We are a consumer pool brand that sells to owners of in-ground pools and has its products made under contract.
We need a tracked suction cleaner that runs off the pool's filter pump and cleans floor and walls unattended.

1. Volume: 50,000 a year. Factory cost of the head, without hose, is to stay under 55 dollars.
2. Supply: the pump's suction only, about 8 m³/h with 0.2 bar at the head. No electricity in the pool.
3. Hose: it must take the 38 mm corrugated pool hose that we already buy, 45 mm over its ribs. The hose must not wind up as the cleaner turns.
4. Work: a strip at least 280 mm wide in each pass, at 5 m/min or more going forward.
5. Steering: it finds its own way. It must change heading at least every three minutes, turn both ways and back out of corners.
6. Debris: leaves, and hard pieces such as acorns up to 18 mm. The owner must be able to clear a jam by hand, without tools.
7. Blocked inlet: suction in the head must not rise above 0.2 bar.
8. Size: at most 480 mm wide, 240 mm long and 360 mm high to where the hose enters. At most 3.5 kg dry.
9. Lifting: owners pull it out full of water, by a grip or by the hose. Allow 60 N on either.
10. Surroundings: chlorinated water, and sun on the deck between runs. It should last three seasons and must not mark a vinyl liner.
11. Maker: a contract injection moulder with hand assembly. It can drill, ream and tap, but it cuts no gears and turns no metal. Every extra mould counts against the cost, so keep their number down.

# The design

**What the pump's water can do**

All power comes from 8 m³/h, or 2.2 kg/s. Through a plain throat of 34 x 40 mm it moves at only 1.6 m/s. A click-in reducer narrows the passage to 550 mm², so the water leaves at 4 m/s and meets the turbine 28 mm from its axis. That gives 2.2 x 4 x 0.028 = 0.25 N m at stall. I count on 0.1 N m at 280 rpm. The jet uses 8 kPa (½ x 1000 x 4²), well within 0.2 bar.

Rigid vanes would trap an acorn against the chamber. I use six cupped TPU paddles that can fold, on an acetal hub.

**Two impellers, because one is too long**

One disc that sweeps 280 mm would be 280 mm long, and the limit is 240. Two impellers 174 mm apart, with brushes reaching a radius of 75 mm, sweep 324 mm across. They turn in opposite directions, so their reactions on the head cancel. A 24 mm gap remains between the two circles, and the inlet channel lies over it.

**Tracks driven from above**

A drive shaft at wheel height, 42 mm up, would cross the impeller shrouds, which stand from 22 to 53 mm and reach 172 mm from the middle. So the gearboxes sit above the shrouds, and each track is a triangle over a high pulley and two idle wheels.

A 14:46 spur pair, a 22:19 bevel pair and a 16:24 bevel pair bring 280 rpm down to 66 at the pulley. One pulley turn moves 12 of the track's 62 lugs, about 98 mm, which gives 6.5 m/min.

Half the rated torque gives 0.05 x 46/14 x 19/22 = 0.14 N m at each spindle. The impeller takes an estimated 0.04. The rest, times 24/16, is 0.15 N m at the pulley, or about 10 N of pull per track before friction. If one track jams, the whole stall torque goes into it: 1.06 N m, or 68 N. With about 20 N of track tension, that puts some 170 N on a wheel. Where its hollow stub axle steps down to 17 mm, 16 mm from the track's middle, this is about 6 MPa.

**Steering by a slow cam**

Running one track slower than the other would be simple, but the head would circle one way and never back out of a corner. Instead each pulley shaft rocks 6.9° between two bevels on the spindle. The upper bevel drives forward and the lower one drives in reverse.

A face cam sets the moment. Four gear stages, 20:45 and three times 10:45, slow it to 1 in 205, one turn in 2.1 minutes. The cams have one dip each, of different width and angle, so the left track reverses first, then both, then the right one. The lever stands 1.7 mm clear of the shifter in forward, which takes up cam play and wear.

**Water inside the gearboxes**

Sealed boxes would need rotating seals at the turbine, the spindles and the pulley shafts, and the pulley shafts also rock. With 0.1 N m to spend, I let the gearboxes flood. Gears are acetal. The 18 bought ball bearings have acetal races and glass balls, and four bought polyethylene bushes carry the pulley shafts. None of these parts can rust, and water lubricates them. It also carries in grit, so wear of gears and bearings has to be tested over three seasons' running hours.

**Nearly weightless on a wall**

Four foam floats of about 72 cm³ lift 2.8 N. The head is left about 180 g heavy in water, an estimate still to be tested. The tracks' pull is several times that, so grip will limit climbing before torque does.

**A lid that opens the whole water path**

The upper half of the turbine chamber is screwed to the lid. Pushing the latch back 4 mm frees the lid, which swings to 90°. Its saddles alone hold the turbine bearings down, so the turbine then lifts out by hand.

This puts the lid in the lifting path. A 60 N pull on the hose, 89 mm ahead of the hinge, loads the latch hook with 60 x 89/119 = 45 N. The hook's catching face is flat, so the pull does not push it open. The rear of the handle loop lies almost over the hinge, so lifting there loads the two 3 mm hinge pins with about 30 N each.

**Hose, swivel and suction limit**

A flanged swivel on a washer keeps the hose from winding up. The height limit leaves 138 mm above the swivel. A relief valve built round the water's path fits there with the hose cuff in 99 mm. It opens at 13 N / 830 mm² = 16 kPa. Two clips hold the regulator to the swivel, and the cuff joins by a twist lock.

**Moulds and materials for the cost**

At 50,000 a year moulding suits nearly every piece, and since the maker cuts no gears, the gears are moulded too. To save tools, the left side is the right side turned half round: side frames, guards, tracks, wheels, spindles and shifters each need one mould. One timer gear serves six places. Gearbox cases and covers stay handed, because the turbine lies 37.5 mm behind the drive shafts. The shoulders are handed too, since front and rear differ.

- Sunlit panels, lid, wheels and side frames are ASA, 3 mm thick on the panels.
- Turbine housings, shifters and levers are ABS, the tray is PC, and the handle and reducer are PP.
- Tracks, brushes and impellers are polyether TPU, soft against a liner.
- Metal is kept to pins, springs, screws and washers, which helps the mass. The gearbox pins are standard 4 mm dowels in reamed seats.
- Fifty of the 52 screws are 3.5 mm thread-forming. The other two are M4 and hold the pulleys.

**Order of assembly and service**

1. Gearbox cases, tray and lower turbine housing go on the chassis.
2. Timer pins, gears, cams and spindles go in from above, then the drive shafts and shifters, then the covers.
3. Floats, latch, front panel and turbine follow, then the finished lid on its hinge pins.
4. Rear panel, shoulders, side frames, wheels, pulleys, tracks and guards close the sides.
5. Reducer, impellers, brushes, regulator and hose snap or twist on, and come off again without opening a gearbox.

**Check against the brief**

- Cost: not costed. Shared left and right parts, moulded gears and flooded gearboxes serve it. Before release, prices for the 50 kinds of moulded piece, their moulds, the 18 ball bearings, the other bought parts and the assembly must be added up against 55 dollars.
- Maker: met for gears and metal, with no cut gears and no turned metal. Springs are coiled outside, and the foam floats are bought in too. Still open are the regulator's cap and the hose's cuff, which must be welded: that is to be agreed with the maker, or both joints must be redesigned.
- Supply: no electricity, met. The pressure at 8 m³/h is to be tested: the jet takes 8 kPa and the 31 mm outlet about 4 more.
- Hose: met for size, since the cuff takes 45 mm ribs. The swivel has no end stop, but its drag under suction is to be tested.
- Strip: met at 324 mm, though the middle 24 mm gets suction and no brushing.
- Speed: 6.5 m/min calculated, to be tested in water.
- Steering: the interval is met by calculation, with a full cycle in 2.1 minutes at rated speed. Escape from corners is to be tested.
- Debris: the narrowest fixed opening is 20.5 mm. Folding of the paddles is to be tested, and so is the passage of leaves. For larger pieces the owner can take out the reducer, at the price of a weaker jet.
- Clearing a jam: met in the water path, by latch, lid and click-in reducer. Missed at the tracks: a stone behind a track guard needs a screwdriver. Before release a bought quarter-turn catch that opens by hand must replace each guard's screw, which alters two moulds but adds none. The catch has still to be chosen, and its slots in guard and side frame worked out, with a wing that can't catch on the liner. The model still has the screws.
- Suction limit: missed with the inlet wholly blocked. The valve's spring takes 16 of the 20 kPa, so its 18 slots, about 380 mm², pass at most some 2.3 m³/h at 0.2 bar (0.6 x 2.8 m/s x 380 mm²). Before release the regulator needs larger passages, to pass the whole 8 m³/h at that suction, and a softer spring that still keeps it shut in normal running, at about 12 kPa (8 + 4). If the open valve takes 15 kPa, 5 are left for the slots, which then need about 1170 mm² (0.00222 m³/s / (0.6 x 3.16 m/s)), three times what they have. The valve's seat and the ring round it must grow too, so the whole regulator has to be worked out again and tried in water. The model still has the smaller passages and the stiffer spring.
- Size: met at 432 mm wide, about 208 long and 321 high.
- Mass: met at an estimated 3.0 kg.
- Lifting at 60 N: to be tested. The regulator's clips catch by 1.9 mm, of which the pull takes an estimated 0.9.
- Wall climbing, liner marking and three seasons: to be tested. I watch the stainless springs and acetal gears in chlorinated water, the PP handle and acetal regulator in the sun, and wear on the cams. The springs must go from 304 to 316 stainless, like the screws, and the handle, the regulator and the other sunlit plastic parts that aren't ASA, such as latch, swivel collar and hose cuff, need UV-stabilised grades, which the model doesn't name yet.

design.py (build123d, millimetres) builds the pieces and their assembly, and ends with product, the parts list, where each made piece names the folder of its shop programs. Its other words: bodies: what moves as one, the first standing still; joins: how the copies of a body hold; joints: a tree, each at 0 in the pose drawn; stops: copies that meet at the end of a range; couples: gears, screws, belts and cables; followers: pushed along until they touch; rolls: how it runs on the floor; springs: their two ends; order: each copy with the way it comes from, and how far; show: about six seconds of the product at work; along: threaded on before the wire is fixed; yearly: how many are made in a year; spec: the ratings, loads, sizes and flows of such a product; drives: what moves each axis. Part 1 of 3:

FILE: design.py
"""Tracked suction pool cleaner. X runs across, -Y is forward, Z is up."""
import functools
import math

from build123d import *


# ---- Mouldings and screws
WALL, PANEL_WALL = 2.4, 3
DRAFT = 1.0
SCREW_D, SCREW_PILOT, SCREW_CLEAR, BOSS_D = 3.5, 2.7, 3.9, 7.2
SCREW_SHORT, SCREW_LONG = 13, 16
FIT = 0.04  # a light grip on hexagons, squares and bearing seats, which are all shut in along their axes
PLAY = 0.16  # the least of a wet journal, on the diameter

# ---- Running gear
TRACK_IN, TRACK_WIDTH, TRACK_THICK, TREAD_DEPTH = 176, 32, 5.5, 2.7
TRACK_STRETCH = 1.5  # the track is moulded and drawn so far inside the rims: 1.9 % short, it is held at about 20 N
TRACK_MID = TRACK_IN + TRACK_WIDTH / 2
TREAD_COUNT, LUG_COUNT, LUG_WIDTH, LUG_HEIGHT = 54, 62, 10, 3.2
AXLE_Y, WHEEL_R, WHEEL_SPOKES = 57, 38, 7
AXLE_Z = WHEEL_R + TRACK_THICK - TRACK_STRETCH
PULLEY_Z, PULLEY_R, PULLEY_TEETH = 114, 14.3, 12
FRAME_X, FRAME_OUTER_X = 171.5, 174.5  # the faces of a side frame
STUB_END, WHEEL_PIN_D = 203.4, 9.6
WHEEL_PIN_BARB = 0.7
BEARING_WIDTH, ROOT_BEARING, CAP_BEARING = 5, (17, 26), (15, 24)  # bore and outside of sizes 6803 and 6802
ROOT_BEARING_X, CAP_BEARING_X = TRACK_IN, STUB_END - BEARING_WIDTH
GUARD_X, GUARD_DEPTH, GUARD_SCREW_Z, GUARD_SEAT_X = 209.5, 6.5, 62, 206.5
GUARD_RIM = [(0, 52.4), (17, 52.8), (18, 63), (35, 77), (52, 81), (70, 80), (76, 85), (58, 106), (46, 106), (39, 103), (0, 103)]
GUARD_FACE = [(0, 55), (13, 55.5), (14.5, 66), (32.5, 81.5), (52, 85), (66, 84.4), (68.5, 86.5), (55.5, 101.5), (47, 101.5), (40, 99), (0, 99)]
GUARD_FIELD = [(0, 69), (9, 71), (30, 86), (50, 94), (0, 95)]
FENDER = [(80, 85), (88, 84, 5), (95, 58, 50), (92, 32, 24), (79, 17, 22), (64, 12)]

# ---- Chassis and tray
FLOOR_Z = 53
DECK_Z = FLOOR_Z + WALL
RIM_Z = 72
CHASSIS_PLAN = [(0, -72), (80, -68, 40), (135, -60, 20), (158, -50), (158, 72), (110, 79, 40), (40, 84, 20), (0, 84)]
END_X, END_SCREW_Y, FRAME_SCREW_Z, SHOULDER_SCREW_Z = 158, 38, 60.5, 92
TAB_X, FRONT_TAB_Y, REAR_TAB_Y, TONGUE_X = 11, -61, 76, 92
FLOAT_X, FLOAT_Y, FLOAT_Z, FLOAT_SIZE, FLOAT_PEG = 100, 46.5, 76, (70, 26, 44), 20
IMPELLER_X = 87
SHROUD_Z, SHROUD_RIM_R = 22, 85
SHROUD = [(81.5, SHROUD_Z), (80.6, 38), (77.5, 46), (69, FLOOR_Z)]
CHANNEL_HALF, CHANNEL_FRONT, CHANNEL_REAR = 24, -55, 70
# Edge of the visor on each shroud: x, distance from the middle, height at the front, height at the rear
VISOR = [[(31, 69, 29, 28), (38, 77, 40, 36), (46, 85, 51, 44)],
         [(46, 85, 51, 44), (68, 90, 58, 50), (90, 93, 62, 53), (111, 94, 65, 54)],
         [(111, 94, 65, 54), (127, 92, 62, 52), (143, 89, 58, 50), (157, 85, 54, 47)]]
VISOR_LIP = 1.6

# ---- Skin: sections across X, as (y, z) from the front over the top to the rear
BODY = {0: [(-91, 56), (-96, 67.6), (-94, 72.5), (-95, 96), (-78, 122), (-40, 136), (10, 141), (60, 133), (92, 119), (106, 111), (105, 80), (99, 46)],
        55: [(-87.5, 56), (-93.2, 68.6), (-91.2, 73.5), (-91, 99), (-75, 121), (-40, 135), (10, 141), (60, 133), (90, 119), (104, 111), (100, 80), (96, 46)],
        110: [(-76, 56), (-81, 75), (-79.4, 80), (-81, 104), (-67, 124), (-38, 135), (10, 140), (58, 132), (86, 120), (99, 110), (90, 80), (87, 46)],
        145: [(-60, 56), (-64.6, 77), (-63.8, 82), (-68, 106), (-57, 125), (-33, 135), (10, 139), (56, 131), (81, 119), (92, 108), (83, 80), (81, 46)],
        174: [(-45, 56), (-48.6, 77), (-48, 82), (-52, 106), (-44, 125), (-27, 134), (10, 138), (53, 130), (75, 118), (85, 106), (76, 80), (74, 46)]}
BODY_CREASES, PANEL_SEAM_Y, PANEL_END_X = (1, 2, 6, 9, 10), 10, 149.5
FRONT_EDGE = [(0, 63), (48, 63), (85, 68), (120, 74), (PANEL_END_X, 75.5)]
REAR_EDGE = [(0, 54), (50, 54), (70, 57), (PANEL_END_X, 59.5)]
NOSE = dict(way=-1, face=[(97, 66), (89.5, 45), (70, 23)], half=(51, 23))  # the tracks lead it, and meet a wall first
TAIL = dict(way=1, face=[(102.5, 58), (97, 39), (87, 22)], half=(54, 26))
SHOULDER = {62: [(-86, 52), (-98, 78), (-96, 104), (-82, 126), (-46, 146), (4, 152), (60, 143), (98, 126), (108, 112), (103.5, 80), (101, 50)],
            110: [(-76, 52), (-86.2, 80), (-88, 107), (-77, 129), (-46, 146), (4, 151), (60, 142), (95, 125), (103, 111), (94, 80), (91, 50)],
            145: [(-61, 52), (-71.2, 80), (-78, 109), (-70, 131), (-44, 146), (4, 150), (59, 141), (92, 124), (97, 110), (88, 80), (86, 50)],
            172: [(-50, 52), (-57, 80), (-63, 110), (-57, 132), (-39, 145), (4, 149.3), (57, 140), (87, 123), (92, 109), (83, 80), (81, 50)],
            203: [(-33, 52), (-39, 80), (-44, 111), (-41, 132), (-30, 144), (4, 148.5), (54, 139), (79, 123), (84, 109), (75, 80), (73, 50)]}
SHOULDER_CREASES, SHOULDER_WALL_X, EAVE_X = (1, 2, 4, 8, 9), 168, 199
SHOULDER_FRONT_EDGE = [(190, 66), (153, 63), (135, 67), (123, 74), (113, 83), (82, 85), (74, 93), (80, 110), (143, 141), (144, 170)]
SHOULDER_BEVEL = [(113, 83, 0.3), (97.5, 84, 1.6), (82, 85, 2.2), (74, 93, 2.2), (78, 104.3, 2.2), (80, 110, 2.2), (90, 114.9, 0.3)]  # along that edge: x, z and depth
SHOULDER_REAR_EDGE = [(190, 63), (152, 61), (69, 58), (96, 109), (143, 129), (144, 170)]
EAVE, EAVE_Z = [(-59, 100), (-43, 123, 25), (-28, 139.5, 25), (4, 144.5, 100), (53, 134.5, 80), (79, 119, 18), (87.5, 100)], 103
EAVE_RIBS = [[(-45, 109), (-72, 118)], [(-38, 118), (-66, 130)], [(74, 109), (98, 119)]]
FENDER_NOTCH = [(-48, 40), (-48, 76, 3), (74, 76), (76, 89, 4), (115, 89), (115, 40)]
LOUVRE_COUNT, LOUVRE_FIRST, LOUVRE_STEP, LOUVRE_FOCUS = 17, -17, 2.9, (4, -15)
VENT_X = 145
NAME_PLATE = [(134, 110.5, 2), (166, 113.5, 3), (179, 129.5, 2), (144, 125.5, 3)]

# ---- Lid
DOME = {0: [(-97, 84), (-88, 117), (-77, 138), (-60, 156), (-32, 172), (0, 176), (32, 173), (58, 160), (80, 140), (97, 120), (108, 100)],
        45: [(-92, 84), (-83, 117), (-73, 138), (-57, 155), (-31, 169), (0, 173), (32, 170), (58, 158), (80, 140), (97, 121), (108, 101)],
        85: [(-78, 84), (-71, 117), (-64, 138), (-52, 155), (-29, 167), (0, 170), (32, 168), (58, 157), (80, 141), (97, 124), (108, 106)],
        125: [(-66, 84), (-60, 117), (-54, 138), (-44, 154), (-25, 164), (0, 167), (32, 165), (58, 156), (80, 142), (97, 127), (108, 110)]}
SHELF = [(-100, 138), (-60, 146), (-12, 153.5), (20, 152), (56, 142), (80, 132), (112, 121)]
SHELF_RISE = {27: 36, 37: 13, 43: 4, 52: 0, 100: -1, 130: -7}
LID_PLAN = [(0, -97), (45, -92, 90), (86, -72, 60), (117, -60, 8), (118, 12, 100), (110, 66, 30), (62, 93, 70), (0, 95.5)]
LID_EDGE = [(-110, 94), (-92, 102), (-82, 110), (-68, 122), (-50, 129), (-20, 133.5), (15, 134), (55, 128), (84, 121.6), (115, 121.6)]
OPENING = [(0, -93), (44, -88, 90), (86, -70.5, 60), (118, -60.5, 8), (119.5, 12, 100), (111.5, 67.5, 30), (64, 97, 70), (0, 98)]
TRIM_LOWER = [(23.4, 97.5), (46, 101.5), (68, 109), (87, 120.5), (99, 134), (104.5, 149.5)]
TRIM_UPPER = [(79.5, 149.5), (68, 135), (48, 123.5), (23.4, 117.5)]
TRIM_THICK, TRIM_PEGS, PEG_D = 2.8, [(36, 112), (84, 133)], 4
BADGE = [(0, -60), (19, -59, 4), (25, -39, 4), (0, -39)]
NECK_R, NECK_TOP, LUG_Z = 30, 192, 182.5
HINGE_Y, HINGE_Z, HINGE_PIN_D, HINGE_PIN_LENGTH, LID_OPEN = 89, 119.5, 3, 26, 90
HEEL_HALF, HEEL_REACH, HEEL_DROP, HEEL_RIBS, HEEL_RIB = 20.3, 17.5, 6.5, 7, 3  # the heel stops the open lid 16 mm from the hinge
HINGE_LUG_X, HINGE_PIN_CREST = (20.7, 27.7), 3.25
HINGE_SLOT = [(36, 106.5, 4), (54, 118), (54, 130)]
HANDLE_PATH = [(91, -61), (94, -22), (94, 16), (86, 52), (64, 78), (32, 86), (0, 87)]  # its middle in plan
HANDLE_TOP = [(-64, 148), (-26, 161.5), (4, 172), (40, 183), (100, 198)]
HANDLE_EDGE = [(-64, 144.9), (-30, 151.2), (0, 156), (40, 166), (100, 182)]
HANDLE_HALF, HANDLE_STATIONS, HANDLE_RIB_DROP = 12, 41, 5
HANDLE_SCREWS, HANDLE_SEAT_Z, HANDLE_SEAT, HANDLE_RIBS = [(94, -12), (94, 8)], 155.4, 5.8, 21

# ---- Latch
LATCH_Z, LATCH_TOP, LATCH_HALF, LATCH_TRAVEL = 97, 117, 22.7, 4
LATCH_POST, HOOK_Y = (11, -44), -30
LATCH_SPRING = dict(wire=0.6, outer=7, active_coils=7, free_length=24, fitted_length=16)
LATCH_SPRING_Y = -73

# ---- Turbine
SPLIT_Z = 104  # turbine and drive shafts lie in this plane
DRIVE_MODULE, TURBINE_TEETH, DRIVE_TEETH = 1.25, 14, 46
TURBINE_Y = DRIVE_MODULE * (TURBINE_TEETH + DRIVE_TEETH) / 2
TURBINE_R, PADDLES, PADDLE_HALF, PADDLE_THICK, HUB_R, ROOT_R, ROOT_D = 40, 6, 15, 2.6, 17, 13, 5
CHAMBER_R, CHAMBER_HALF, THROAT_FRONT, THROAT_REAR, BORE = 41.5, 17.2, -16, 24, 31
THROAT_HOLE = [(-19.3, -18.1, 3), (19.3, -18.1, 3), (19.3, 26.1), (-19.3, 26.1)]  # in chassis and tray
COLUMNS = [(25.5, -17, 157), (25.5, 68, 133)]  # x, y and top of the screw columns
HEX_AF, HEX_DRAFT = 8, 0.55
REDUCER_Z, KEEL_Z = FLOOR_Z - WALL - 2.2, 45
BEARING, LARGE_BEARING = (10, 19), (12, 21)  # bore and outside of sizes 6800 and 6801
TURBINE_BEARING_X, DRIVE_BEARING_X, LARGE_BEARING_X, GEAR_X, GEAR_WIDTH = 24, 50, 62, 38, 8
GEAR_ROOM, GEAR_END_PLAY, HUB_HOLE = (35.2, 47.6), 0.6, 14
TURBINE_FLOAT = 0.6  # each way along its axis, since its two seats lie in two mouldings
NOZZLE = [(-5.5, 20.5), (-1, 19.5)]  # the reducer's passage from front to rear, at its mouth and at its top
HOOD_R, HOOD_FLARE, HOOD_FRONT = (BEARING[1] / 2 + 0.3, 11.6), 20, 26.5

# ---- Gearboxes
CASE_WALL, CASE_HALF, CASE_ROOM = 2.2, 21, (69.2, 155)
CASE_FLOOR = DECK_Z + CASE_WALL
CASE_FEET, CASE_PEG, CASE_PILOT_D = [(42, -22), (42, 38), (147, 13), (147, -13)], (42, 0), 17
COVER_SCREWS, COVER_PEGS = [(27, 16), (59, 18), (59, -18), (122, 28), (122, -28), (163, 21), (163, -21)], [(88, 28), (88, -28)]
COVER_END_X, TUNNEL_R, DOME_R = 165, 13.2, 19.3
# At the turbine's stall, all of it in one side, the bevel teeth bear 36 MPa
BEVEL_MODULE, BEVEL_WEB, DRIVE_BEVEL, REVERSE_BEVEL, FORWARD_BEVEL, PULLEY_BEVEL = 1.5, 3, 22, 19, 16, 24
# The teeth begin so far from their apex, and the pulley bevel's end at this radius: between the two meshes it has 1.5 mm of neutral
DRIVE_TOE, REVERSE_TOE, FORWARD_TOE, PULLEY_TOE, PULLEY_HEEL_R = 10, 12.9, 14.2, 7.5, 17.8
TIMER_MODULE, SPINDLE_TEETH, TIMER_WHEEL, TIMER_PINION, TIMER_SHIFT = 0.8, 20, 45, 10, 0.35
TIMER_X = (IMPELLER_X + TIMER_MODULE * (SPINDLE_TEETH + TIMER_WHEEL) / 2,
           IMPELLER_X + TIMER_MODULE * (SPINDLE_TEETH + 2 * TIMER_WHEEL + TIMER_PINION) / 2)
TIMER_Z, TIMER_STEP, WASHER_THICK = 67, 5, 0.8
PIN_D, TIMER_PIN_LENGTH, CAM_PIN_LENGTH, SHIFTER_PIN_LENGTH = 4, 32, 40, 12
PIN_BORE, PIN_SEAT_D = PIN_D + 0.2, PIN_D - 0.08
# The pivot lies halfway between the two meshes in height, so that in both the apexes of the bevels meet
PIVOT_X, PIVOT_Z = 170, (PULLEY_Z + SPLIT_Z) / 2
SHIFT_ANGLE = round(2 * math.degrees(math.atan((PULLEY_Z - PIVOT_Z) / (PIVOT_X - IMPELLER_X))), 1)
SHIFTER_X, SHIFTER_R, BOSS_HALF, LEVER_HALF, EAR_HALF = 102.5, 8.4, 9.4, (9.6, 12.2), (12.4, 17.8)
BAR_X, BAR_WIDTH, BAR_HALF, BAR_THICK, BAR_DRAFT, GUIDE_PLAY = 109.5, 6, 29.3, 3, 0.6, 0.4
LOST_MOTION = 1.7  # between lever and shifter in forward: it takes up the play and the wear of the cam
LEVER_ANGLE = round(SHIFT_ANGLE + math.degrees(LOST_MOTION / (PIVOT_X - SHIFTER_X)), 1)
LEVER_Z, SHOE_X, SHOE_R, SHOE_WIDTH = 105, 119.3, 6, 4.2
CAM_R, CAM_HALF, CAM_TOP, CAM_LIFT, CAM_RAMP, CAM_WEB = 14.5, 1.55, 95, 8, 78, 3.2
CAM_RISE = (0, 0.25, 0.5, 0.75, 0.83, 0.92, 1)  # shares of the lift at even steps: the ramp eases toward its crest, where the shoe presses hardest
CAM_A, CAM_B = dict(dwell=22, turn=0), dict(dwell=16, turn=36)  # degrees: left track reverses, then both, then the right one
LEVER_SPRING = dict(wire=1.1, outer=10, active_coils=10, free_length=37.5, fitted_length=16.5)  # 38 N in forward, 22 N in reverse
LEVER_SPRING_X, LEVER_SPRING_Z = 107.7, 127
SHIFTER_SPRING = dict(wire=0.5, outer=6, active_coils=14, free_length=37, fitted_length=24)  # 3 N; the track's pull adds 9 N and more
SHIFTER_SPRING_AT, SHIFTER_SPRING_Z = (110, 26.2), 77.4
SPINDLE_D, COLUMN_D, UPPER_BEARING_Z, STEM_TOP, STEM_BARB_Z = 12, 9.6, 135, 84, 77
STEM_SPAN, STEM_FIN = 8.6, 3.6
SHAFT_SHOULDER_X, SHAFT_END_X, TAP_DEPTH = 175.5, 200, 12
BUSH_LENGTH, INNER_BUSH, OUTER_BUSH = 10, (12, 14), (10, 12)  # bore and outside; the pulley shaft runs in them
OUTER_BUSH_X = SHAFT_SHOULDER_X - 0.2 - BUSH_LENGTH
GATE_WELL = 0.6  # the step in the pulley shaft's end, in which its gate breaks off

# ---- Impellers
DISH = [(0, 10), (19, 10.5), (24, 18), (29, 29), (39, 38), (58, 43)]
BLADE, BLADE_BLEND = [(17, 11), (52, 8, 24), (74, 20, 14), (74.5, 42, 9), (40, 42), (24, 26)], 3.2
STATIONS, BOSS_TOP, BRUSH_THICK, BRUSH_CATCH_Z, FINGER_THICK = 8, 47, 3, 28, 1.2
BRUSH_R, BRUSH_WIDTH, BRUSH_BEAD_D, FINGER_ROOT_Z, FINGER_LENGTH = 75, 25.5, 3.8, 18, 28  # moulded upright on its clip, a brush hangs 10 mm below the tracks
FINGER_LEAN = 51  # the floor bends the fingers back, and their ribs scrub it; they are drawn turned about their root for it

# ---- Swivel, regulator and hose
SWIVEL_D, SWIVEL_NECK_D, SWIVEL_HEAD_Z, SWIVEL_TOP = 38, 34, 209, 222  # the head takes 38 mm pool hose fittings
SWIVEL_CHAMFER = (1.2, 2)  # its width and its height
STOP_HALF, STOP_PLAY, STOP_LEAN, STOP_ROOM_Z = 9, 0.3, 4, 203  # two lugs in the regulator's bore land on that chamfer
COLLAR_Z = 178
VALVE_SEAT_Z, VALVE_TRAVEL, CAP_Z, CUFF_Z, CUFF_TOP, BAYONET_Z = 248, 4.5, 250, 279, 321, 289
VALVE_SEAT_R, VALVE_R, REGULATOR_BORE_R = 24.5, 25.5, 29.2  # the open seat leaves 690 mm2 and the ring round the valve 640, more than the slots
VALVE_SPRING = dict(wire=1.8, outer=46, active_coils=2, free_length=42, fitted_length=17)  # 13 N on 830 mm2: opens at 16 kPa
SLOT_COUNT, SLOT_PITCH, SLOT_WIDTH, SLOT_Z = 9, 4.2, 2.6, (237.5, 246)
# A clip: it catches by 1.9, of which a pull of 60 N on the hose takes 0.9; 35 N on its pad frees it
CLIP = [(17.1, 208.9), (17.1, 208.2), (18.9, 206.1), (26, 206.1, 2), (30.2, 215, 25), (32.4, 227, 25), (32.2, 238.4, 1), (35.6, 242.4, 0.8), (33.9, 244, 0.8), (29.4, 239.6, 3),
        (28.7, 227, 20), (26, 215.5, 20), (23, 208.6, 1), (19.4, 208.6)]
CLIP_HALF, CLIP_WEB_HALF, CLIP_WEB_Z, CLIP_WEB = 8.5, 6.3, 226.5, 2.2
CUFF_FLATS = 8
HOSE_D, HOSE_ROOT_D, HOSE_PITCH, HOSE_START, HOSE_STRAIGHT, HOSE_BEND_R, HOSE_RIBS = 45, 39, 6.4, 307, 20, 380, 65


# ---------------------------------------------------------------- Features
def slope(degrees):
    return math.tan(math.radians(degrees))


def across(axis, at):
    """The sketch plane across an axis: (y, z) across X, (x, z) across Y, (x, y) across Z."""
    return {"X": Plane.YZ.offset(at), "Y": Plane.XZ.offset(-at), "Z": Plane.XY.offset(at)}[axis]


def both_sides(half):
    """A whole outline from the half that lies right of the middle."""
    right = [p for p in half if p[0] > 0]
    first, last = ([p] if p[0] == 0 and p[1] != q[1] else [] for p, q in ((half[0], right[0]), (half[-1], right[-1])))
    return [*first, *right, *last, *[(-p[0], *p[1:]) for p in reversed(right)]]


def oblong(u0, u1, v0, v1, radius=0):
    return [(u0, v0, radius), (u1, v0, radius), (u1, v1, radius), (u0, v1, radius)]


def contour(points, inset=0.0):
    """A closed outline through corners (u, v) or (u, v, radius), moved inward by inset."""
    spots = [Vector(p[0], p[1]) for p in points]
    hand = math.copysign(1, sum(a.cross(b).Z for a, b in zip(spots, spots[1:] + spots[:1])))
    corners = []
    for k, here in enumerate(spots):
        come, go = (here - spots[k - 1]).normalized(), (spots[(k + 1) % len(spots)] - here).normalized()
        left = [Vector(-way.Y, way.X) * hand for way in (come, go)]
        here = here + (left[0] + left[1]) * (inset / (1 + come.dot(go)))
        if len(points[k]) > 2 and points[k][2]:
            radius = max(points[k][2] - inset * math.copysign(1, come.cross(go).Z * hand), 0.3)
            half = math.acos(come.dot(go)) / 2
            run = radius * math.tan(half)
            corners.append((here - come * run, here + (go - come).normalized() * radius * (1 / math.cos(half) - 1), here + go * run))
        else:
            corners.append((here,))
    edges = []
    for corner, following in zip(corners, corners[1:] + corners[:1]):
        if len(corner) > 1:
            edges.append(Edge.make_three_point_arc(*corner))
        edges.append(Edge.make_line(corner[-1], following[0]))
    return Wire(edges)


def pad(points, axis, start, end, draft=0.0, inset=0.0):
    """An outline extruded along an axis; with draft it narrows from start to end."""
    first = across(axis, start) * contour(points, inset)
    if not draft:
        return Solid.extrude(Face(first), across(axis, end).origin - across(axis, start).origin)
    return Solid.make_loft([first, across(axis, end) * contour(points, inset + abs(end - start) * slope(draft))], ruled=True)


def turned(profile, axis="Z", at=(0, 0), inset=0.0):
    """A profile of (radius, height) or (radius, height, corner radius), revolved about an axis through at."""
    solid = Solid.revolve(Face(Plane.XZ * contour(profile, inset)), 360, Axis.Z)
    place = {"Z": Pos(at[0], at[1], 0), "X": Pos(0, at[0], at[1]) * Rot(0, 90, 0), "Y": Pos(at[0], 0, at[1]) * Rot(-90, 0, 0)}
    return solid.moved(place[axis])


def peg(d, start, end, axis="Z", at=(0, 0), draft=0.0):
    """A round boss or hole, d across at start; with draft it narrows toward end."""
    return turned([(0, start), (d / 2, start), (d / 2 - abs(end - start) * slope(draft), end), (0, end)], axis, at)


def pilot(mouth, end, axis="Z", at=(0, 0)):
    """The cored hole for a thread-forming screw."""
    return peg(SCREW_PILOT + 0.15, mouth, end, axis, at, 0.55)


def strip(line, thick):
    """The outline of a wall that follows a line of corners."""
    spots, sides = [Vector(p[0], p[1]) for p in line], ([], [])
    for k, here in enumerate(spots):
        come = (here - spots[k - 1] if k else spots[1] - here).normalized()
        go = (spots[k + 1] - here).normalized() if k + 1 < len(spots) else come
        left = Vector(-come.Y - go.Y, come.X + go.X) * (thick / 2 / (1 + come.dot(go)))
        for side, way in zip(sides, (1, -1)):
            radius = line[k][2] - way * math.copysign(thick / 2, come.cross(go).Z) if len(line[k]) > 2 else 0
            side.append(((here + left * way).X, (here + left * way).Y, radius))
    return sides[0] + sides[1][::-1]


def hexagon(af):
    return [(af / math.sqrt(3) * math.cos(k * math.pi / 3), af / math.sqrt(3) * math.sin(k * math.pi / 3)) for k in range(6)]


def cross(span, fin):
    """The section of a fluted stem."""
    arm = [(fin / 2, -fin / 2), (span / 2, -fin / 2), (span / 2, fin / 2)]
    return [p for u, v in ((1, 0), (0, 1), (-1, 0), (0, -1)) for p in [(u * a - v * b, v * a + u * b) for a, b in arm]]


def polar(radius, degrees):
    return radius * math.cos(math.radians(degrees)), radius * math.sin(math.radians(degrees))


def pair(shape):
    """A feature and its mirror image on the other side."""
    return [shape, shape.mirror(Plane.YZ)]


def curve(points):
    if len(points) == 2:
        return Edge.make_line(*points)
    return Edge.make_spline(points, parameters=list(range(len(points))))


def arch(rows, creases=(), wall=0.0, whole=True):
    """A smooth solid through sections across X; with wall, the solid that lies so far under its skin."""
    if whole:
        rows = {**{-x: rows[x] for x in reversed(rows) if x}, **rows}
    grid, wires = [[Vector(x, y, z) for y, z in row] for x, row in rows.items()], []
    for i, row in enumerate(grid):
        points = []
        for k, here in enumerate(row):
            come = (here - row[k - 1] if k else row[1] - here).normalized()
            go = (row[k + 1] - here).normalized() if k + 1 < len(row) else come
            inward = Vector(0, come.Z + go.Z, -come.Y - go.Y).normalized()
            along = grid[min(i + 1, len(grid) - 1)][k] - grid[max(i - 1, 0)][k]
            mitre = 2 / (come + go).length if k in creases else 1
            points.append(here + inward * wall * mitre * math.hypot(1, along.dot(inward) / along.X))
        breaks = [0, *creases, len(row) - 1]
        wires.append(Wire([*(curve(points[a:b + 1]) for a, b in zip(breaks, breaks[1:])), Edge.make_line(points[-1], points[0])]))
    return Solid.make_loft(wires)


def bank(line, x, rise, to_z):
    """The outline at x between a side-view curve, lifted by rise, and the level to_z."""
    points = [Vector(x, y, z + rise) for y, z in line]
    ends = [points[-1], Vector(x, line[-1][0], to_z), Vector(x, line[0][0], to_z), points[0]]
    return Wire([Edge.make_spline(points), *(Edge.make_line(a, b) for a, b in zip(ends, ends[1:]))])


def below(line, rise=0.0):
    """All that lies under a side-view curve."""
    return Solid.extrude(Face(bank(line, -200, rise, 0)), (400, 0, 0))


def involute(module, teeth, shift, backlash):
    """One flank as (radius, angle from the tooth's middle), root to tip."""
    pitch, pressure = module * teeth / 2, math.radians(20)
    base, root, tip = pitch * math.cos(pressure), pitch - module * (1.25 - shift), pitch + module * (1 + shift)
    half = (module * (math.pi / 2 + 2 * shift * math.tan(pressure)) - backlash) / 2 / pitch + math.tan(pressure) - pressure
    start = max(root, base)
    flank = [(r, half - math.tan(a := math.acos(base / r)) + a) for r in (start, (start + tip) / 2, tip)]
    return ([(root, half)] if root < base else []) + flank


def toothed(flank, teeth, turn=0.0):
    """A wheel's outline from one flank; a tooth points along X, turned on by so many pitches."""
    def spot(k, way, r, angle):
        return Vector(*polar(r, (k + turn) * 360 / teeth + way * math.degrees(angle)))
    edges = []
    for k in range(teeth):
        up, down = [spot(k, -1, *p) for p in flank], [spot(k, 1, *p) for p in flank]
        edges += [Edge.make_line(up[0], up[1])] * (len(flank) > 3) + [Edge.make_three_point_arc(*up[-3:]), Edge.make_line(up[-1], down[-1])]
        edges += [Edge.make_three_point_arc(*down[:-4:-1])] + [Edge.make_line(down[1], down[0])] * (len(flank) > 3)
        edges.append(Edge.make_line(down[0], spot(k + 1, -1, *flank[0])))
    return Wire(edges)


def spur(module, teeth, start, end, shift=0.0, turn=0.0, draft=0.0):
    flank = involute(module, teeth, shift, 0.1 * module)
    outline = toothed(flank, teeth, turn).moved(Pos(0, 0, start))
    if not draft:
        return Solid.extrude(Face(outline), (0, 0, end - start))
    less = abs(end - start) * slope(draft)
    return Solid.make_loft([outline, toothed([(r - less, angle - less / r) for r, angle in flank], teeth, turn).moved(Pos(0, 0, end))], ruled=True)


def bevel_back(teeth, mate):
    """How far the flat back of a bevel gear lies from its apex."""
    return BEVEL_MODULE * (mate / 2 + 1.25 * math.sin(math.atan2(teeth, mate))) + 0.8


def bevel(teeth, mate, toe, turn=0.0, heel_r=None):
    """A straight bevel gear for shafts at right angles: apex at the origin, back toward +Z, dished from the toe."""
    cone, back = math.atan2(teeth, mate), bevel_back(teeth, mate)
    virtual, flank = teeth / math.cos(cone), []
    for r, angle in involute(1, virtual, 0, 0.16):
        rise = r - virtual / 2
        flank.append(((teeth / 2 + rise * math.cos(cone)) / (mate / 2 - rise * math.sin(cone)), angle / math.cos(cone)))
    cuts = [toothed([(r * z, a) for r, a in flank], teeth, turn).moved(Pos(0, 0, z)) for z in (toe - 1, back + 1)]
    tip, dish = heel_r or BEVEL_MODULE * (teeth / 2 + math.cos(cone)), flank[0][0] * toe - 1
    blank = [(0, back - BEVEL_WEB), (dish - 0.1, back - BEVEL_WEB), (dish, toe), (tip - 0.1, toe), (tip, back), (0, back)]
    return (Solid.make_loft(cuts, ruled=True) & turned(blank)).solid()


# ---------------------------------------------------------------- Body panels
@functools.cache
def body_skin(wall=0.0):
    return arch(BODY, BODY_CREASES, wall)


def chin(way, face, half, wall=0.0):
    """The nose or the tail: a blunt wedge that hangs between the shrouds."""
    (_, top), _, (foot_y, foot) = face
    wires = []
    for y, z in [(face[0][0] + 0.4, top + 2), face[1], (foot_y - 3, foot - 2)]:
        wide = half[1] + (half[0] - half[1]) * (z - foot) / (top - foot) - 1.2 * wall
        front = y - 1.25 * wall
        corners = [Vector(-wide, way * (front - wide / 16), z), Vector(0, way * front, z), Vector(wide, way * (front - wide / 16), z)]
        back = [corners[2], Vector(wide + 2, way * 50, z), Vector(-wide - 2, way * 50, z), corners[0]]
        wires.append(Wire([Edge.make_three_point_arc(*corners), *(Edge.make_line(a, b) for a, b in zip(back, back[1:]))]))
    return Solid.make_loft(wires) & pad([(way * 110, foot + 0.6 + wall), (way * 40, foot - 0.6 + wall), (way * 40, top + 1 - wall), (way * 110, top - 0.4 - wall)], "X", -80, 80)


def panel_outline(edge, way, grow=0.0):
    """What a panel covers, seen from its end; it widens from the seam on, for draft."""
    return pad(both_sides([*edge, (PANEL_END_X, 170), (0, 170)]), "Y", PANEL_SEAM_Y + way * (0.15 - grow), way * 120, -0.6, 0.8 - grow)


def behind_chin(way, face, **_):
    (top_y, top), (mid_y, mid), (foot_y, foot) = face
    return pad([(way * 30, 0), (way * (foot_y - 4), 0), (way * (foot_y - 4), foot + 3), (way * (mid_y - 9), mid), (way * (top_y - 9), top + 5), (way * 30, top + 5)], "X", -90, 90)


def lid_opening():
    """The cut-out for the lid, in front for its two trims, and behind for its heel."""
    brow = [Vector(x + 0.4, -110, z - 0.5) for x, z in TRIM_LOWER]
    corners = [brow[-1], Vector(0, -110, brow[-1].Z), Vector(0, -110, brow[0].Z), brow[0]]
    trim = Solid.extrude(Face(Wire([curve(brow), *(curve([a, b]) for a, b in zip(corners, corners[1:]))])), (0, 60, -0.9))
    return pad(both_sides(OPENING), "Z", LATCH_Z + 8, 170).fuse(*pair(trim), pad(both_sides(HINGE_SLOT), "Y", 85, 115, -DRAFT))


def panel(shape, edge, tab_y):
    """A body panel from the seam to one end: deck, face and chin, with the tab and tongues that hold it."""
    way, tab = shape["way"], oblong(-18, 18, FLOOR_Z - WALL, FLOOR_Z - 0.1)
    with BuildPart() as part:
        add(body_skin() & panel_outline(edge, way))
        add(chin(**shape) - behind_chin(**shape))
        add(body_skin(PANEL_WALL) & panel_outline(edge, way, 0.3), mode=Mode.SUBTRACT)
        add(chin(**shape, wall=WALL), mode=Mode.SUBTRACT)
        add(lid_opening(), mode=Mode.SUBTRACT)
        add(pad(tab, "Y", tab_y, way * 110, -0.55) & chin(**shape, wall=WALL / 4))
        add(pad(tab, "Y", tab_y, tab_y - way * 5, 0.55))
        for tongue in pair(pad(oblong(TONGUE_X - 9, TONGUE_X + 9, RIM_Z + 0.1, RIM_Z + WALL), "Y", way * (62 if way < 0 else 74), way * 110, -0.6)):
            add(tongue & body_skin(WALL / 2))
        add(pair(peg(SCREW_CLEAR, FLOOR_Z - 4, FLOOR_Z + 1, at=(TAB_X, tab_y))), mode=Mode.SUBTRACT)
    return part.part


def make_front_panel():
    return panel(NOSE, FRONT_EDGE, FRONT_TAB_Y)


def make_rear_panel():
    return panel(TAIL, REAR_EDGE, REAR_TAB_Y)


@functools.cache
def shoulder_skin(wall=0.0):
    return arch(SHOULDER, SHOULDER_CREASES, wall, whole=False)


def eave_room():
    """The hollow under a shoulder's eave, in which the track runs."""
    return pad(EAVE, "X", 205, SHOULDER_WALL_X, 1.5)


def shoulder_end():
    """What lies outside a shoulder's end wall and the slanting edge of its eave, with the notch for the side frame."""
    outer = SHOULDER_WALL_X + WALL
    slant = [(outer, 30), (outer, EAVE_Z), (EAVE_X, EAVE_Z + EAVE_X - outer), (EAVE_X, 180), (220, 180), (220, 30)]
    return pad(slant, "Y", -120, 120) + pad(FENDER_NOTCH, "X", 157, 180, -DRAFT)


def shoulder_outline():
    """What a shoulder covers, seen from the front and from the rear."""
    return pad(SHOULDER_FRONT_EDGE + [(210, 170), (210, 66)], "Y", -120, 0) + pad(SHOULDER_REAR_EDGE + [(210, 170), (210, 63)], "Y", 0, 120)


def shoulder_bevel():
    """The wedges that chamfer the point of a shoulder's front edge, one for each stretch."""
    def on_skin(x, z, deep):
        return Vector(x, shoulder_skin().find_intersection_points(Axis((x, -150, z), (0, 1, 0)))[0][0].Y + deep, z)
    sides, wires = strip([(x, z) for x, z, _ in SHOULDER_BEVEL], 2), []
    for (x, z, deep), (u, v, _) in zip(SHOULDER_BEVEL, sides):
        outward = Vector(u - x, 0, v - z)
        edge, inside = on_skin(x, z, deep), on_skin(x - outward.X * 1.5 * deep, z - outward.Z * 1.5 * deep, 0)
        low, high = edge + (edge - inside) / deep, inside + (inside - edge) / deep
        wires.append(Wire.make_polygon([low, high, low - Vector(0, 8, 0)]))
    return [Solid.make_loft(ends, ruled=True) for ends in zip(wires, wires[1:])]


@functools.cache
def make_right_shoulder():
    """The louvres run through a gap between the end wall and the skin."""
    outer, rays = SHOULDER_WALL_X + WALL, []
    for k in range(LOUVRE_COUNT):
        lean = 90 - LOUVRE_FIRST - k * LOUVRE_STEP
        rays.append([tuple(a + b for a, b in zip(LOUVRE_FOCUS, polar(r, lean))) for r in (120, 190)])
    over_track = Solid.make_loft([bank([(y, z - drop) for y, z in ((-60, 112), (-28, 131), (4, 137), (45, 124), (90, 98))], x, 0, 30) for x, drop in ((160, 2), (188, 0), (206, -22))], ruled=True)
    room, end_wall = eave_room(), pad(oblong(-120, 120, 40, 170), "X", SHOULDER_WALL_X, outer)
    over_panel = room.fuse(pad(EAVE, "X", 140, SHOULDER_WALL_X, DRAFT, 0.1), body_skin(-0.5))
    with BuildPart() as ribs:
        add(room & end_wall)
        add(pad(oblong(-120, 120, 40, EAVE_Z), "X", SHOULDER_WALL_X, outer))
        add([(pad(strip(ray, 1.9), "X", outer, 202, 0.6) & room) - over_track for ray in rays])
        add([pad(strip(ray, 2.7), "X", 204, VENT_X if k < LOUVRE_COUNT else SHOULDER_WALL_X, 0.55) - over_panel for k, ray in enumerate(rays + EAVE_RIBS)])
    with BuildPart() as part:
        add(shoulder_skin())
        add(shoulder_skin(PANEL_WALL) - ribs.part, mode=Mode.SUBTRACT)
        add(shoulder_outline(), mode=Mode.INTERSECT)
        add([shoulder_end(), *shoulder_bevel()], mode=Mode.SUBTRACT)
        add(pad(both_sides([(18.8, 97, 3), (18.8, 113, 6), (13, 129, 10)]), "X", 160, outer), mode=Mode.SUBTRACT)
        add([peg(SCREW_CLEAR, 165, 172, "X", (way * END_SCREW_Y, SHOULDER_SCREW_Z)) for way in (1, -1)], mode=Mode.SUBTRACT)
    return part.part


def make_left_shoulder():
    return mirror(make_right_shoulder(), Plane.YZ)


def make_name_plate():
    with BuildPart() as part:
        add(pad(NAME_PLATE, "Y", -100, -20))
        add(shoulder_skin().moved(Pos(0, -1.5, 0)), mode=Mode.INTERSECT)
        add(shoulder_skin().moved(Pos(0, -0.1, 0)), mode=Mode.SUBTRACT)
    return part.part


# ---------------------------------------------------------------- Lid
@functools.cache
def dome(wall=0.0):
    return arch(DOME, (), wall)


def shelf_cut(wall=0.0):
    """The scoop beside the lid's hump."""
    return Solid.make_loft([bank(SHELF, x - wall * 0.8 * (x < 50), rise - wall * (1.05 if x > 40 else 0.6), 230) for x, rise in SHELF_RISE.items()], ruled=True)


def finger_scoop(wall=0.0):
    """The ramp that leads a thumb down to the latch."""
    floors = [(LATCH_TOP - 4 - wall / 10, -84.6 + 1.1 * wall), (148, -73 + 1.1 * wall)]
    return Solid.make_loft([across("Z", z) * contour([(-17 - wall / 2, y), (17 + wall / 2, y), (33 + wall / 2, y - 12), (-33 - wall / 2, y - 12)]) for z, y in floors], ruled=True)


@functools.cache
def lid_body(wall=0.0):
    plan = pad(both_sides(LID_PLAN), "Z", 80, 200, DRAFT, wall - 50 * slope(DRAFT))
    neck = peg(2 * (NECK_R - wall) + 0.6, 158, NECK_TOP - wall, draft=0.55)
    return (dome(wall) & plan).cut(finger_scoop(wall), *pair(shelf_cut(wall))) + neck


def neck_lugs():
    lug = pad([(NECK_R - 1, LUG_Z), (NECK_R + 1.6, LUG_Z), (NECK_R + 1.6, LUG_Z + 1.5), (NECK_R + 0.2, LUG_Z + 7), (NECK_R - 1, LUG_Z + 7)], "Y", -5, 5)
    return [lug.moved(Rot(0, 0, 90 * k)) for k in range(4)]


def latch_notch(grow=0.0):
    half, top = LATCH_HALF + 0.6 + grow, LATCH_TOP + 0.6 + grow
    return pad(both_sides([(half + (top - 80) * slope(3), 80), (half, top)]), "Y", -110, -70)


def make_lid():
    with BuildPart() as part:
        add(lid_body())
        add(below(LID_EDGE), mode=Mode.SUBTRACT)
        bosses = [b for x, y, top in COLUMNS for b in pair(peg(BOSS_D, top, NECK_TOP, at=(x, y), draft=-0.55))]
        add(lid_body(WALL).cut(*bosses), mode=Mode.SUBTRACT)
        seat = [(0, HANDLE_SEAT_Z - HANDLE_SEAT), (4, HANDLE_SEAT_Z - HANDLE_SEAT), (4.3, HANDLE_SEAT_Z - 4), (4, HANDLE_SEAT_Z), (0, HANDLE_SEAT_Z)]
        add([side for spot in HANDLE_SCREWS for side in pair(turned(seat, at=spot))])
        add(neck_lugs())
        add(peg(BORE + 4.7, 180, 200), mode=Mode.SUBTRACT)
        add(latch_notch(), mode=Mode.SUBTRACT)
        add([h for x, y, top in COLUMNS for h in pair(pilot(top, top + (12.5 if y < 0 else 15), at=(x, y)))], mode=Mode.SUBTRACT)
        add([h for x, y in HANDLE_SCREWS for h in pair(peg(SCREW_CLEAR, 140, 165, at=(x, y)))], mode=Mode.SUBTRACT)
        add([h for spot in TRIM_PEGS for h in pair(peg(PEG_D, -100, -50, "Y", spot))], mode=Mode.SUBTRACT)
    return part.part


@functools.cache
def make_right_trim():
    lower, upper = ([Vector(x, -110, z) for x, z in line] for line in (TRIM_LOWER, TRIM_UPPER))
    with BuildPart() as part:
        add(Solid.extrude(Face(Wire([curve(lower), curve([lower[-1], upper[0]]), curve(upper), curve([upper[-1], lower[0]])])), (0, 80, 0)))
        add(dome().moved(Pos(0, -TRIM_THICK - 0.05, 0)), mode=Mode.INTERSECT)
        add(dome().moved(Pos(0, -0.05, 0)), mode=Mode.SUBTRACT)
        for spot in TRIM_PEGS:
            add((peg(PEG_D - 0.1, -110, -30, "Y", spot) & dome().moved(Pos(0, -1, 0))) - dome().moved(Pos(0, 4.5, 0)))
    return part.part


def make_left_trim():
    return mirror(make_right_trim(), Plane.YZ)


def make_badge():
    with BuildPart() as part:
        add(pad(both_sides(BADGE), "Z", 140, 190))
        add(dome().moved(Pos(0, 0, 1.45)), mode=Mode.INTERSECT)
        add(dome().moved(Pos(0, 0, 0.05)), mode=Mode.SUBTRACT)
    return part.part


def height(line, y):
    """The height of a side-view curve at y."""
    return Edge.make_spline([Vector(*p) for p in line], parameters=[p[0] for p in line]).intersect(Plane.YZ.offset(y)).vertex().Y


@functools.cache
def handle_station(at):
    """Across the handle, so far along it from right to left: the middle, the way outward, and the heights of its edge and top."""
    path = Edge.make_spline([Vector(*p) for p in HANDLE_PATH + [(-x, y) for x, y in HANDLE_PATH[-2::-1]]])
    middle, way = path @ at, path % at
    return middle, Vector(way.Y, -way.X), height(HANDLE_EDGE, middle.Y), height(HANDLE_TOP, middle.Y)


def handle_section(at, wall=0.0, drop=0.0):
    """The points of the handle's arch so far under the skin, from the inner edge to the outer."""
    middle, out, edge, top = handle_station(at)
    half, deep = HANDLE_HALF - wall, max(top - wall - edge, 0.8)
    side = [(half + deep * slope(3), -drop), (half, deep * 0.7), (half * 0.78, deep * 0.91)]
    return [middle + out * u + Vector(0, 0, edge + z + u * out.Y * 0.26) for u, z in [*[(-u, z) for u, z in side], (0, deep), *side[::-1]]]


def handle_arch(points):
    return [Edge.make_line(*points[:2]), Edge.make_spline(points[1:-1], parameters=[0, 1.5, 4, 6.5, 8]), Edge.make_line(*points[-2:])]

def make_handle():
    wires = []
    for k in range(HANDLE_STATIONS):
        outer, inner = (handle_section(k / (HANDLE_STATIONS - 1), wall) for wall in (0, WALL))
        wires.append(Wire([*handle_arch(outer), Edge.make_line(outer[-1], inner[-1]), *handle_arch(inner[::-1]), Edge.make_line(inner[0], outer[0])]))
    with BuildPart() as part:
        add(Solid.make_loft(wires))
        ribs = []
        for k in range(HANDLE_RIBS):
            at = 0.29 + 0.42 * k / (HANDLE_RIBS - 1)
            out, points = handle_station(at)[1], handle_section(at, WALL / 2, -1.5)
            along = Vector(-out.Y, out.X)
            taper = Plane(points[3], x_dir=along, z_dir=(0, 0, 1)) * pad(oblong(-1, 1, -20, 20), "Z", 1, -28, 0.6)
            belly = [points[-1] + (points[0] - points[-1]) * u - Vector(0, 0, drop) for u, drop in ((0.1, 0), (0.5, HANDLE_RIB_DROP), (0.9, 0))]
            line = [points[-1], belly[0]], [belly[-1], *points]
            edges = [Edge.make_three_point_arc(*belly), *(Edge.make_line(a, b) for run in line for a, b in zip(run, run[1:]))]
            ribs.append(Solid.extrude(Face(Wire(edges)).moved(Pos(along * -2)), along * 4) & taper)
        add(ribs)
        add(pair(pad([(70, -60), (112, -49.6), (112, -80), (70, -80)], "Z", 135, 170, -DRAFT)), mode=Mode.SUBTRACT)
        add([b & below(HANDLE_TOP, -1.3) for spot in HANDLE_SCREWS for b in pair(peg(BOSS_D, HANDLE_SEAT_Z, 180, at=spot, draft=-0.55))])
        add([h for x, y in HANDLE_SCREWS for h in pair(pilot(HANDLE_SEAT_Z, height(HANDLE_TOP, y) - 2.6, at=(x, y)))], mode=Mode.SUBTRACT)
    return part.part


def latch_button(wall=0.0):
    wires = []
    for z, front in ((LATCH_Z - wall, -97), (LATCH_TOP - wall, -90.5)):
        half, rear = LATCH_HALF - wall - (z - LATCH_Z) * slope(DRAFT), -77 - wall - (z - LATCH_Z) * slope(DRAFT)
        bow = [Vector(-half, front + 1.4 * wall + 1.4, z), Vector(0, front + 1.4 * wall, z), Vector(half, front + 1.4 * wall + 1.4, z)]
        back = [bow[2], Vector(half, rear, z), Vector(-half, rear, z), bow[0]]
        wires.append(Wire([Edge.make_three_point_arc(*bow), *(Edge.make_line(a, b) for a, b in zip(back, back[1:]))]))
    return Solid.make_loft(wires, ruled=True)


def latch_dish(wall=0.0):
    """The hollow for the thumb."""
    sections = ((106 - wall, 13, -90.6), (118, 18, -86.2))
    return Solid.make_loft([across("Z", z) * contour(oblong(-half - wall, half + wall, -105, y + wall, 3)) for z, half, y in sections], ruled=True)


def make_latch():
    top, barb = LATCH_Z + WALL, SPLIT_Z + WALL + 0.2
    with BuildPart() as part:
        add(latch_button())
        add(latch_button(WALL) - latch_dish(2), mode=Mode.SUBTRACT)
        add(latch_dish(), mode=Mode.SUBTRACT)
        add(pad(both_sides([(0, -78), (18, -78), (18, -35, 3), (10, -33), (10, HOOK_Y + 4), (0, HOOK_Y + 4)]), "Z", LATCH_Z, top))
        add(pair(pad(oblong(15.8, 18, -78, -38), "Z", top, top + 2.8, DRAFT)))
        add(pad(oblong(-4, 4, LATCH_SPRING_Y, LATCH_SPRING_Y + LATCH_SPRING["fitted_length"] + 3), "Z", 90, 110), mode=Mode.SUBTRACT)
        add(pad(both_sides([(0, LATCH_SPRING_Y - 1), (2.4, LATCH_SPRING_Y - 1), (2.4, LATCH_SPRING_Y + 3), (1.4, LATCH_SPRING_Y + 4), (0, LATCH_SPRING_Y + 4)]), "Z", LATCH_Z, top))
        add(pair(pad(oblong(LATCH_POST[0] - 3.2, LATCH_POST[0] + 3.2, LATCH_POST[1] - 3 - LATCH_TRAVEL, LATCH_POST[1] + 3, 3.1), "Z", 90, top + 0.5)), mode=Mode.SUBTRACT)
        hook = [(HOOK_Y, top), (HOOK_Y + 3.4, top), (HOOK_Y + 3.1, barb + 4), (HOOK_Y + 0.6, barb + 4), (HOOK_Y - 2.6, barb + 0.8), (HOOK_Y - 2.6, barb), (HOOK_Y - 0.15, barb)]
        add(pad(hook, "X", -7, 7) & pad(oblong(-5.6, 5.6, HOOK_Y - 5, HOOK_Y + 5), "Z", top, barb + 5, DRAFT))
        add(pad(oblong(-5.8, 5.8, HOOK_Y - 3.2, HOOK_Y), "Z", LATCH_Z, top), mode=Mode.SUBTRACT)
    return part.part


# ---------------------------------------------------------------- Tray, side frames and running gear
def visor(way, under=False):
    """The peak on one shroud, at the front or the rear; under: all that lies beneath its middle."""
    spans = []
    for span in VISOR:
        wires = []
        for x, reach, *tops in span:
            root = Vector(math.sqrt((SHROUD_RIM_R - 0.9) ** 2 - (x - IMPELLER_X) ** 2), SHROUD_Z + 1.2)
            edge = Vector(reach, tops[way > 0])
            run = (edge - root).normalized()
            out = Vector(run.Y, -run.X) * 1.1
            lip = out * (1.2 + VISOR_LIP * (x > VISOR[0][-1][0]))
            spots = [root - out, edge - out, edge + lip, edge + lip - run * 2.2, edge + out - run * 3.4, root + out]
            if under:
                spots = [root, edge - run * 0.4, edge + lip + out * 0.2, Vector(reach + 7, 10), Vector(root.X, 10)]
            wires.append(Wire.make_polygon([(x, way * p.X, p.Y) for p in spots]))
        spans.append(Solid.make_loft(wires))
    return spans[0].fuse(*spans[1:])


def tray_body(wall=0.0):
    bell = [(0, SHROUD_Z - 8), (SHROUD[0][0] + 0.45, SHROUD_Z - 8), *[(r, z, 8) for r, z in SHROUD[1:]], (0, FLOOR_Z)]
    bell = [(r - wall * k, z - wall * j, *[c - wall for c in corner]) for (r, z, *corner), (k, j) in zip(bell, ((0, 0), (1, 0), (1, 0.2), (0.85, 0.6), (0.35, 1), (0, 1)))]
    channel = pad(oblong(-CHANNEL_HALF, CHANNEL_HALF, CHANNEL_FRONT - 3 * wall, CHANNEL_REAR), "Z", SHROUD_Z - 8, FLOOR_Z - wall, DRAFT, wall)
    channel -= pad([(44 - wall, 54), (CHANNEL_REAR + 5, 26 - 1.8 * wall), (CHANNEL_REAR + 5, 54)], "X", -40, 40)
    return channel.fuse(*pair(turned(bell, at=(IMPELLER_X, 0))))


def channel_mouth(back=0.0):
    """What lies ahead of the channel's open front, whose edges lean back."""
    edge = CHANNEL_FRONT + back
    return pad([(-80, SHROUD_Z - 8), (edge, SHROUD_Z - 8), (edge + 46 * slope(3.5), SHROUD_Z + 38), (-80, SHROUD_Z + 38)], "X", -CHANNEL_HALF, CHANNEL_HALF)


def make_tray():
    with BuildPart() as part:
        add(tray_body())
        add(pair(peg(2 * SHROUD_RIM_R, SHROUD_Z, SHROUD_Z + WALL, at=(IMPELLER_X, 0))))
        add([side for way in (1, -1) for side in pair(visor(way))])
        add([tray_body(WALL), channel_mouth()], mode=Mode.SUBTRACT)
        add(pad(oblong(-200, 200, -120, 120), "Z", 0, SHROUD_Z), mode=Mode.SUBTRACT)
        add(pad(THROAT_HOLE, "Z", 45, 60), mode=Mode.SUBTRACT)
        add(pair(peg(14, 45, 60, at=(IMPELLER_X, 0))), mode=Mode.SUBTRACT)
        add([h for spot in CASE_FEET for h in pair(peg(SCREW_CLEAR + 0.4, 45, 60, at=spot))], mode=Mode.SUBTRACT)
    return part.part


def make_side_frame():
    outer = FRAME_OUTER_X
    with BuildPart() as part:
        edge = [(0, 40), (20, 40, 6), (38, 18, 20), *[(y, z, *r) for y, z, *r in FENDER[::-1]], (50, 82, 10), (0, 82)]
        add(pad(both_sides(edge), "X", FRAME_X, outer))
        for way in (1, -1):
            band = strip([(way * y, *rest) for y, *rest in FENDER], 2.6)
            add(pad(band, "X", outer, 158, 0.6) & pad([(180, 5), (170, 5), (159, 49, 20), (169, 90), (180, 90)], "Y", -110, 110))
            add(pad(band, "X", outer, 181.5, 0.6) & pad([(170, 66), (174.8, 72), (182, 82), (182, 90), (170, 90)], "Y", -110, 110))
            for d, start, end in ((20, outer, ROOT_BEARING_X), (ROOT_BEARING[0] - FIT, ROOT_BEARING_X, CAP_BEARING_X), (CAP_BEARING[0] - FIT, CAP_BEARING_X, STUB_END)):
                add(peg(d, start, end, "X", (way * AXLE_Y, AXLE_Z), 0.55))
            add(peg(WHEEL_PIN_D + 0.2, FRAME_X, STUB_END, "X", (way * AXLE_Y, AXLE_Z), -0.55), mode=Mode.SUBTRACT)
            add(peg(SCREW_CLEAR, 170, 175, "X", (way * END_SCREW_Y, FRAME_SCREW_Z)), mode=Mode.SUBTRACT)
            add(pad(oblong(way * 12.4 - 1, way * 12.4 + 1, GUARD_SCREW_Z - 5.4, GUARD_SCREW_Z + 5.4), "X", outer, outer + 3))
        shelf = pad(oblong(-80, 80, FLOOR_Z - 3.2, FLOOR_Z - 0.4), "X", FRAME_X, END_X + 2.5, 0.6)  # holds the stubs apart against the track's pull
        add(shelf & pad([(FRAME_X + 1, -78), (FRAME_X + 1, 78), (END_X + 2, AXLE_Y), (END_X + 2, -AXLE_Y)], "Z", 40, 60))
        add(turned([(0, outer), (5.5, outer), (3.8, GUARD_SEAT_X), (0, GUARD_SEAT_X)], "X", (0, GUARD_SCREW_Z)))
        add(turned([(0, FRAME_X), (3.2, FRAME_X), (2.2, GUARD_SEAT_X - 13), (SCREW_PILOT / 2 - 0.05, GUARD_SEAT_X - 12), (SCREW_PILOT / 2 + 0.08, GUARD_SEAT_X), (0, GUARD_SEAT_X)], "X", (0, GUARD_SCREW_Z)), mode=Mode.SUBTRACT)
    return part.part


def guard_body(wall=0.0):
    """A faceted shield: a rim on the track's edge, a chamfer and a face with a sunken field."""
    levels = [(GUARD_RIM, GUARD_X - wall, wall), (GUARD_RIM, GUARD_X + 3 - wall * 0.6, wall + 0.3), (GUARD_FACE, GUARD_X + GUARD_DEPTH - wall, wall * 0.3)]
    shield = Solid.make_loft([across("X", x) * contour(both_sides(outline), inset) for outline, x, inset in levels], ruled=True)
    floor = [(y * 0.7, 86 + (z - 86) * 0.62) for y, z in GUARD_FIELD]
    field = [across("X", GUARD_X + GUARD_DEPTH - wall + rise) * contour(both_sides(outline)) for outline, rise in ((GUARD_FIELD, 0.2), (floor, -2.6))]
    return shield - Solid.make_loft(field, ruled=True)


def make_guard():
    post = oblong(-15.8, 15.8, GUARD_SCREW_Z - 7.8, GUARD_SCREW_Z + 7.8, 3)
    with BuildPart() as part:
        add(guard_body())
        add(guard_body(2.2), mode=Mode.SUBTRACT)
        tube = pad(post, "X", FRAME_OUTER_X, 225, -0.55) - pad(post, "X", FRAME_X, 226, 0.55, 2.1)
        add(tube & (guard_body(1.1) + pad(oblong(-30, 30, 40, 80), "X", 170, GUARD_X + 1)))
        for way in (1, -1):
            add(pad(strip([(way * 52, 104.8), (way * 57.4, 104.8), (way * 71, 89)], 2.2), "X", GUARD_X + 1, 199.5, 0.6))
        add(peg(12.6, GUARD_SEAT_X, GUARD_X + GUARD_DEPTH - 1, "X", (0, GUARD_SCREW_Z), -0.55))
        add(peg(7.8, GUARD_SEAT_X + WALL, 225, "X", (0, GUARD_SCREW_Z), -0.55), mode=Mode.SUBTRACT)
        add(peg(SCREW_CLEAR, 205, 225, "X", (0, GUARD_SCREW_Z)), mode=Mode.SUBTRACT)
    return part.part


def track_line(lift=0.0):
    """The track's outline in side view, lift outside its inner face; it starts over the pulley."""
    climb = math.atan2(PULLEY_Z - AXLE_Z, AXLE_Y) - math.asin((WHEEL_R - PULLEY_R) / math.hypot(PULLEY_Z - AXLE_Z, AXLE_Y))
    lean = math.degrees(climb)
    wraps = [((0, PULLEY_Z), PULLEY_R, 90 - lean, 90 + lean), ((-AXLE_Y, AXLE_Z), WHEEL_R, 90 + lean, 270), ((AXLE_Y, AXLE_Z), WHEEL_R, 270, 450 - lean)]
    arcs = [[Vector(*centre) + Vector(*polar(r + lift - TRACK_STRETCH, a)) for a in (start, (start + end) / 2, end)] for centre, r, start, end in wraps]
    return Wire([e for arc, following in zip(arcs, arcs[1:] + arcs[:1]) for e in (Edge.make_three_point_arc(*arc), Edge.make_line(arc[2], following[0]))])


def round_track(count, lift):
    """Evenly spaced places on the track: x along it, y across it, z outward."""
    line = track_line(lift)
    first = line.param_at_point((0, PULLEY_Z + PULLEY_R + lift - TRACK_STRETCH))
    for k in range(count):
        at, way = line @ ((first + k / count) % 1), line % ((first + k / count) % 1)
        out = Vector(way.Y, -way.X)
        out *= math.copysign(1, out.dot(at - Vector(0, AXLE_Z + 20)))
        yield Plane((0, at.X, at.Y), x_dir=(0, -out.Y, out.X), z_dir=(0, out.X, out.Y))


def make_track():
    half = TRACK_WIDTH / 2
    wedges = [[(-1.7, -5.4), (1.7, -5.4), (3.3, half + 1), (-3.3, half + 1)], [(1.8, -8.2), (-1.8, -8.2), (-2.2, -half - 1), (2.2, -half - 1)]]
    with BuildPart() as part:
        add(Solid.extrude(Face(across("X", -half) * track_line(TRACK_THICK)), (TRACK_WIDTH, 0, 0)))
        add(Solid.make_loft([across("X", x) * track_line(abs(x) * slope(0.6)) for x in (-half - 1, 0, half + 1)], ruled=True), mode=Mode.SUBTRACT)
        slots = [pad(wedge, "Z", -TREAD_DEPTH, 2) for wedge in wedges]  # a long and a short one in each row, turned round in the next
        add([place.location * Rot(0, 0, 180 * k) * slot for k, place in enumerate(round_track(TREAD_COUNT, TRACK_THICK)) for slot in slots], mode=Mode.SUBTRACT)
        tooth = [(-2, 0.8), (-1, -LUG_HEIGHT), (1, -LUG_HEIGHT), (2, 0.8)]
        lug = Solid.make_loft([across("Y", y) * contour(tooth, abs(y) * slope(1)) for y in (-LUG_WIDTH / 2, 0, LUG_WIDTH / 2)], ruled=True)
        neutral = (TRACK_THICK - TREAD_DEPTH) / 2  # the band keeps its length here, so the lugs have the pulley's pitch on this line
        add([place.offset(-neutral) * lug for place in round_track(LUG_COUNT, neutral)])
    return part.part


def wheel_relief(more=0.0):
    """Behind the spokes, where they meet the hub."""
    top = STUB_END - TRACK_MID - 0.9 + more
    return turned([(14, 0), (24 + more, 0), (19.5 + more, top), (14, top)])


def make_wheel():
    """About Z, with z = 0 in the track's middle and the spokes outward. A ball bearing is pressed into each end of the hub."""
    half, drum, web = TRACK_WIDTH / 2, WHEEL_R - LUG_HEIGHT - 0.5, 2
    ribs = [(-half - 0.5, -13.5), (-9.5, -6.5), (6.5, 9.5), (13, half)]
    tread = [p for a, b in ribs for p in ((drum, a - 0.1), (WHEEL_R - 0.03, a), (WHEEL_R - 0.03, b), (drum, b + 0.1))][1:-1]
    root, cap, face = ROOT_BEARING_X + BEARING_WIDTH - TRACK_MID, CAP_BEARING_X - TRACK_MID, STUB_END - TRACK_MID - 0.4
    with BuildPart() as part:
        add(turned([(drum - 2.1, ribs[0][0]), *tread, (drum - 2.6, half), (drum - 2.9, web)]))
        add(turned([(12.3, -half - 0.5), (15.1, -half - 0.5), (15.4, face - 0.5), (16.1, face - 0.5), (16, half - 0.5), (14, half - 0.5), (13.8, face),
                    (10.9, face), (11, cap - 2.2), (12.05, cap - 2.2)]))
        add([bearing_pocket(ROOT_BEARING, -half - 0.5, root, -FIT), bearing_pocket(CAP_BEARING, face, cap, -FIT)], mode=Mode.SUBTRACT)
        step = 360 / WHEEL_SPOKES
        star = [p for k in range(WHEEL_SPOKES) for p in (polar(34, k * step - 1.2), polar(34, k * step + 1.2), (*polar(9, (k + 0.5) * step), 11))]
        eyes = [pad([(16.8, -2.6, 0.4), (22.4, 0, 0.4), (16.8, 2.6, 0.4)], "Z", web - 1, half, -0.5).moved(Rot(0, 0, k * step)) for k in range(WHEEL_SPOKES)]
        add((pad(star, "Z", web, half - 1, 0.5) & peg(2 * drum - 3, 0, half)).cut(peg(29, 0, half), wheel_relief(), *eyes))
    return part.part
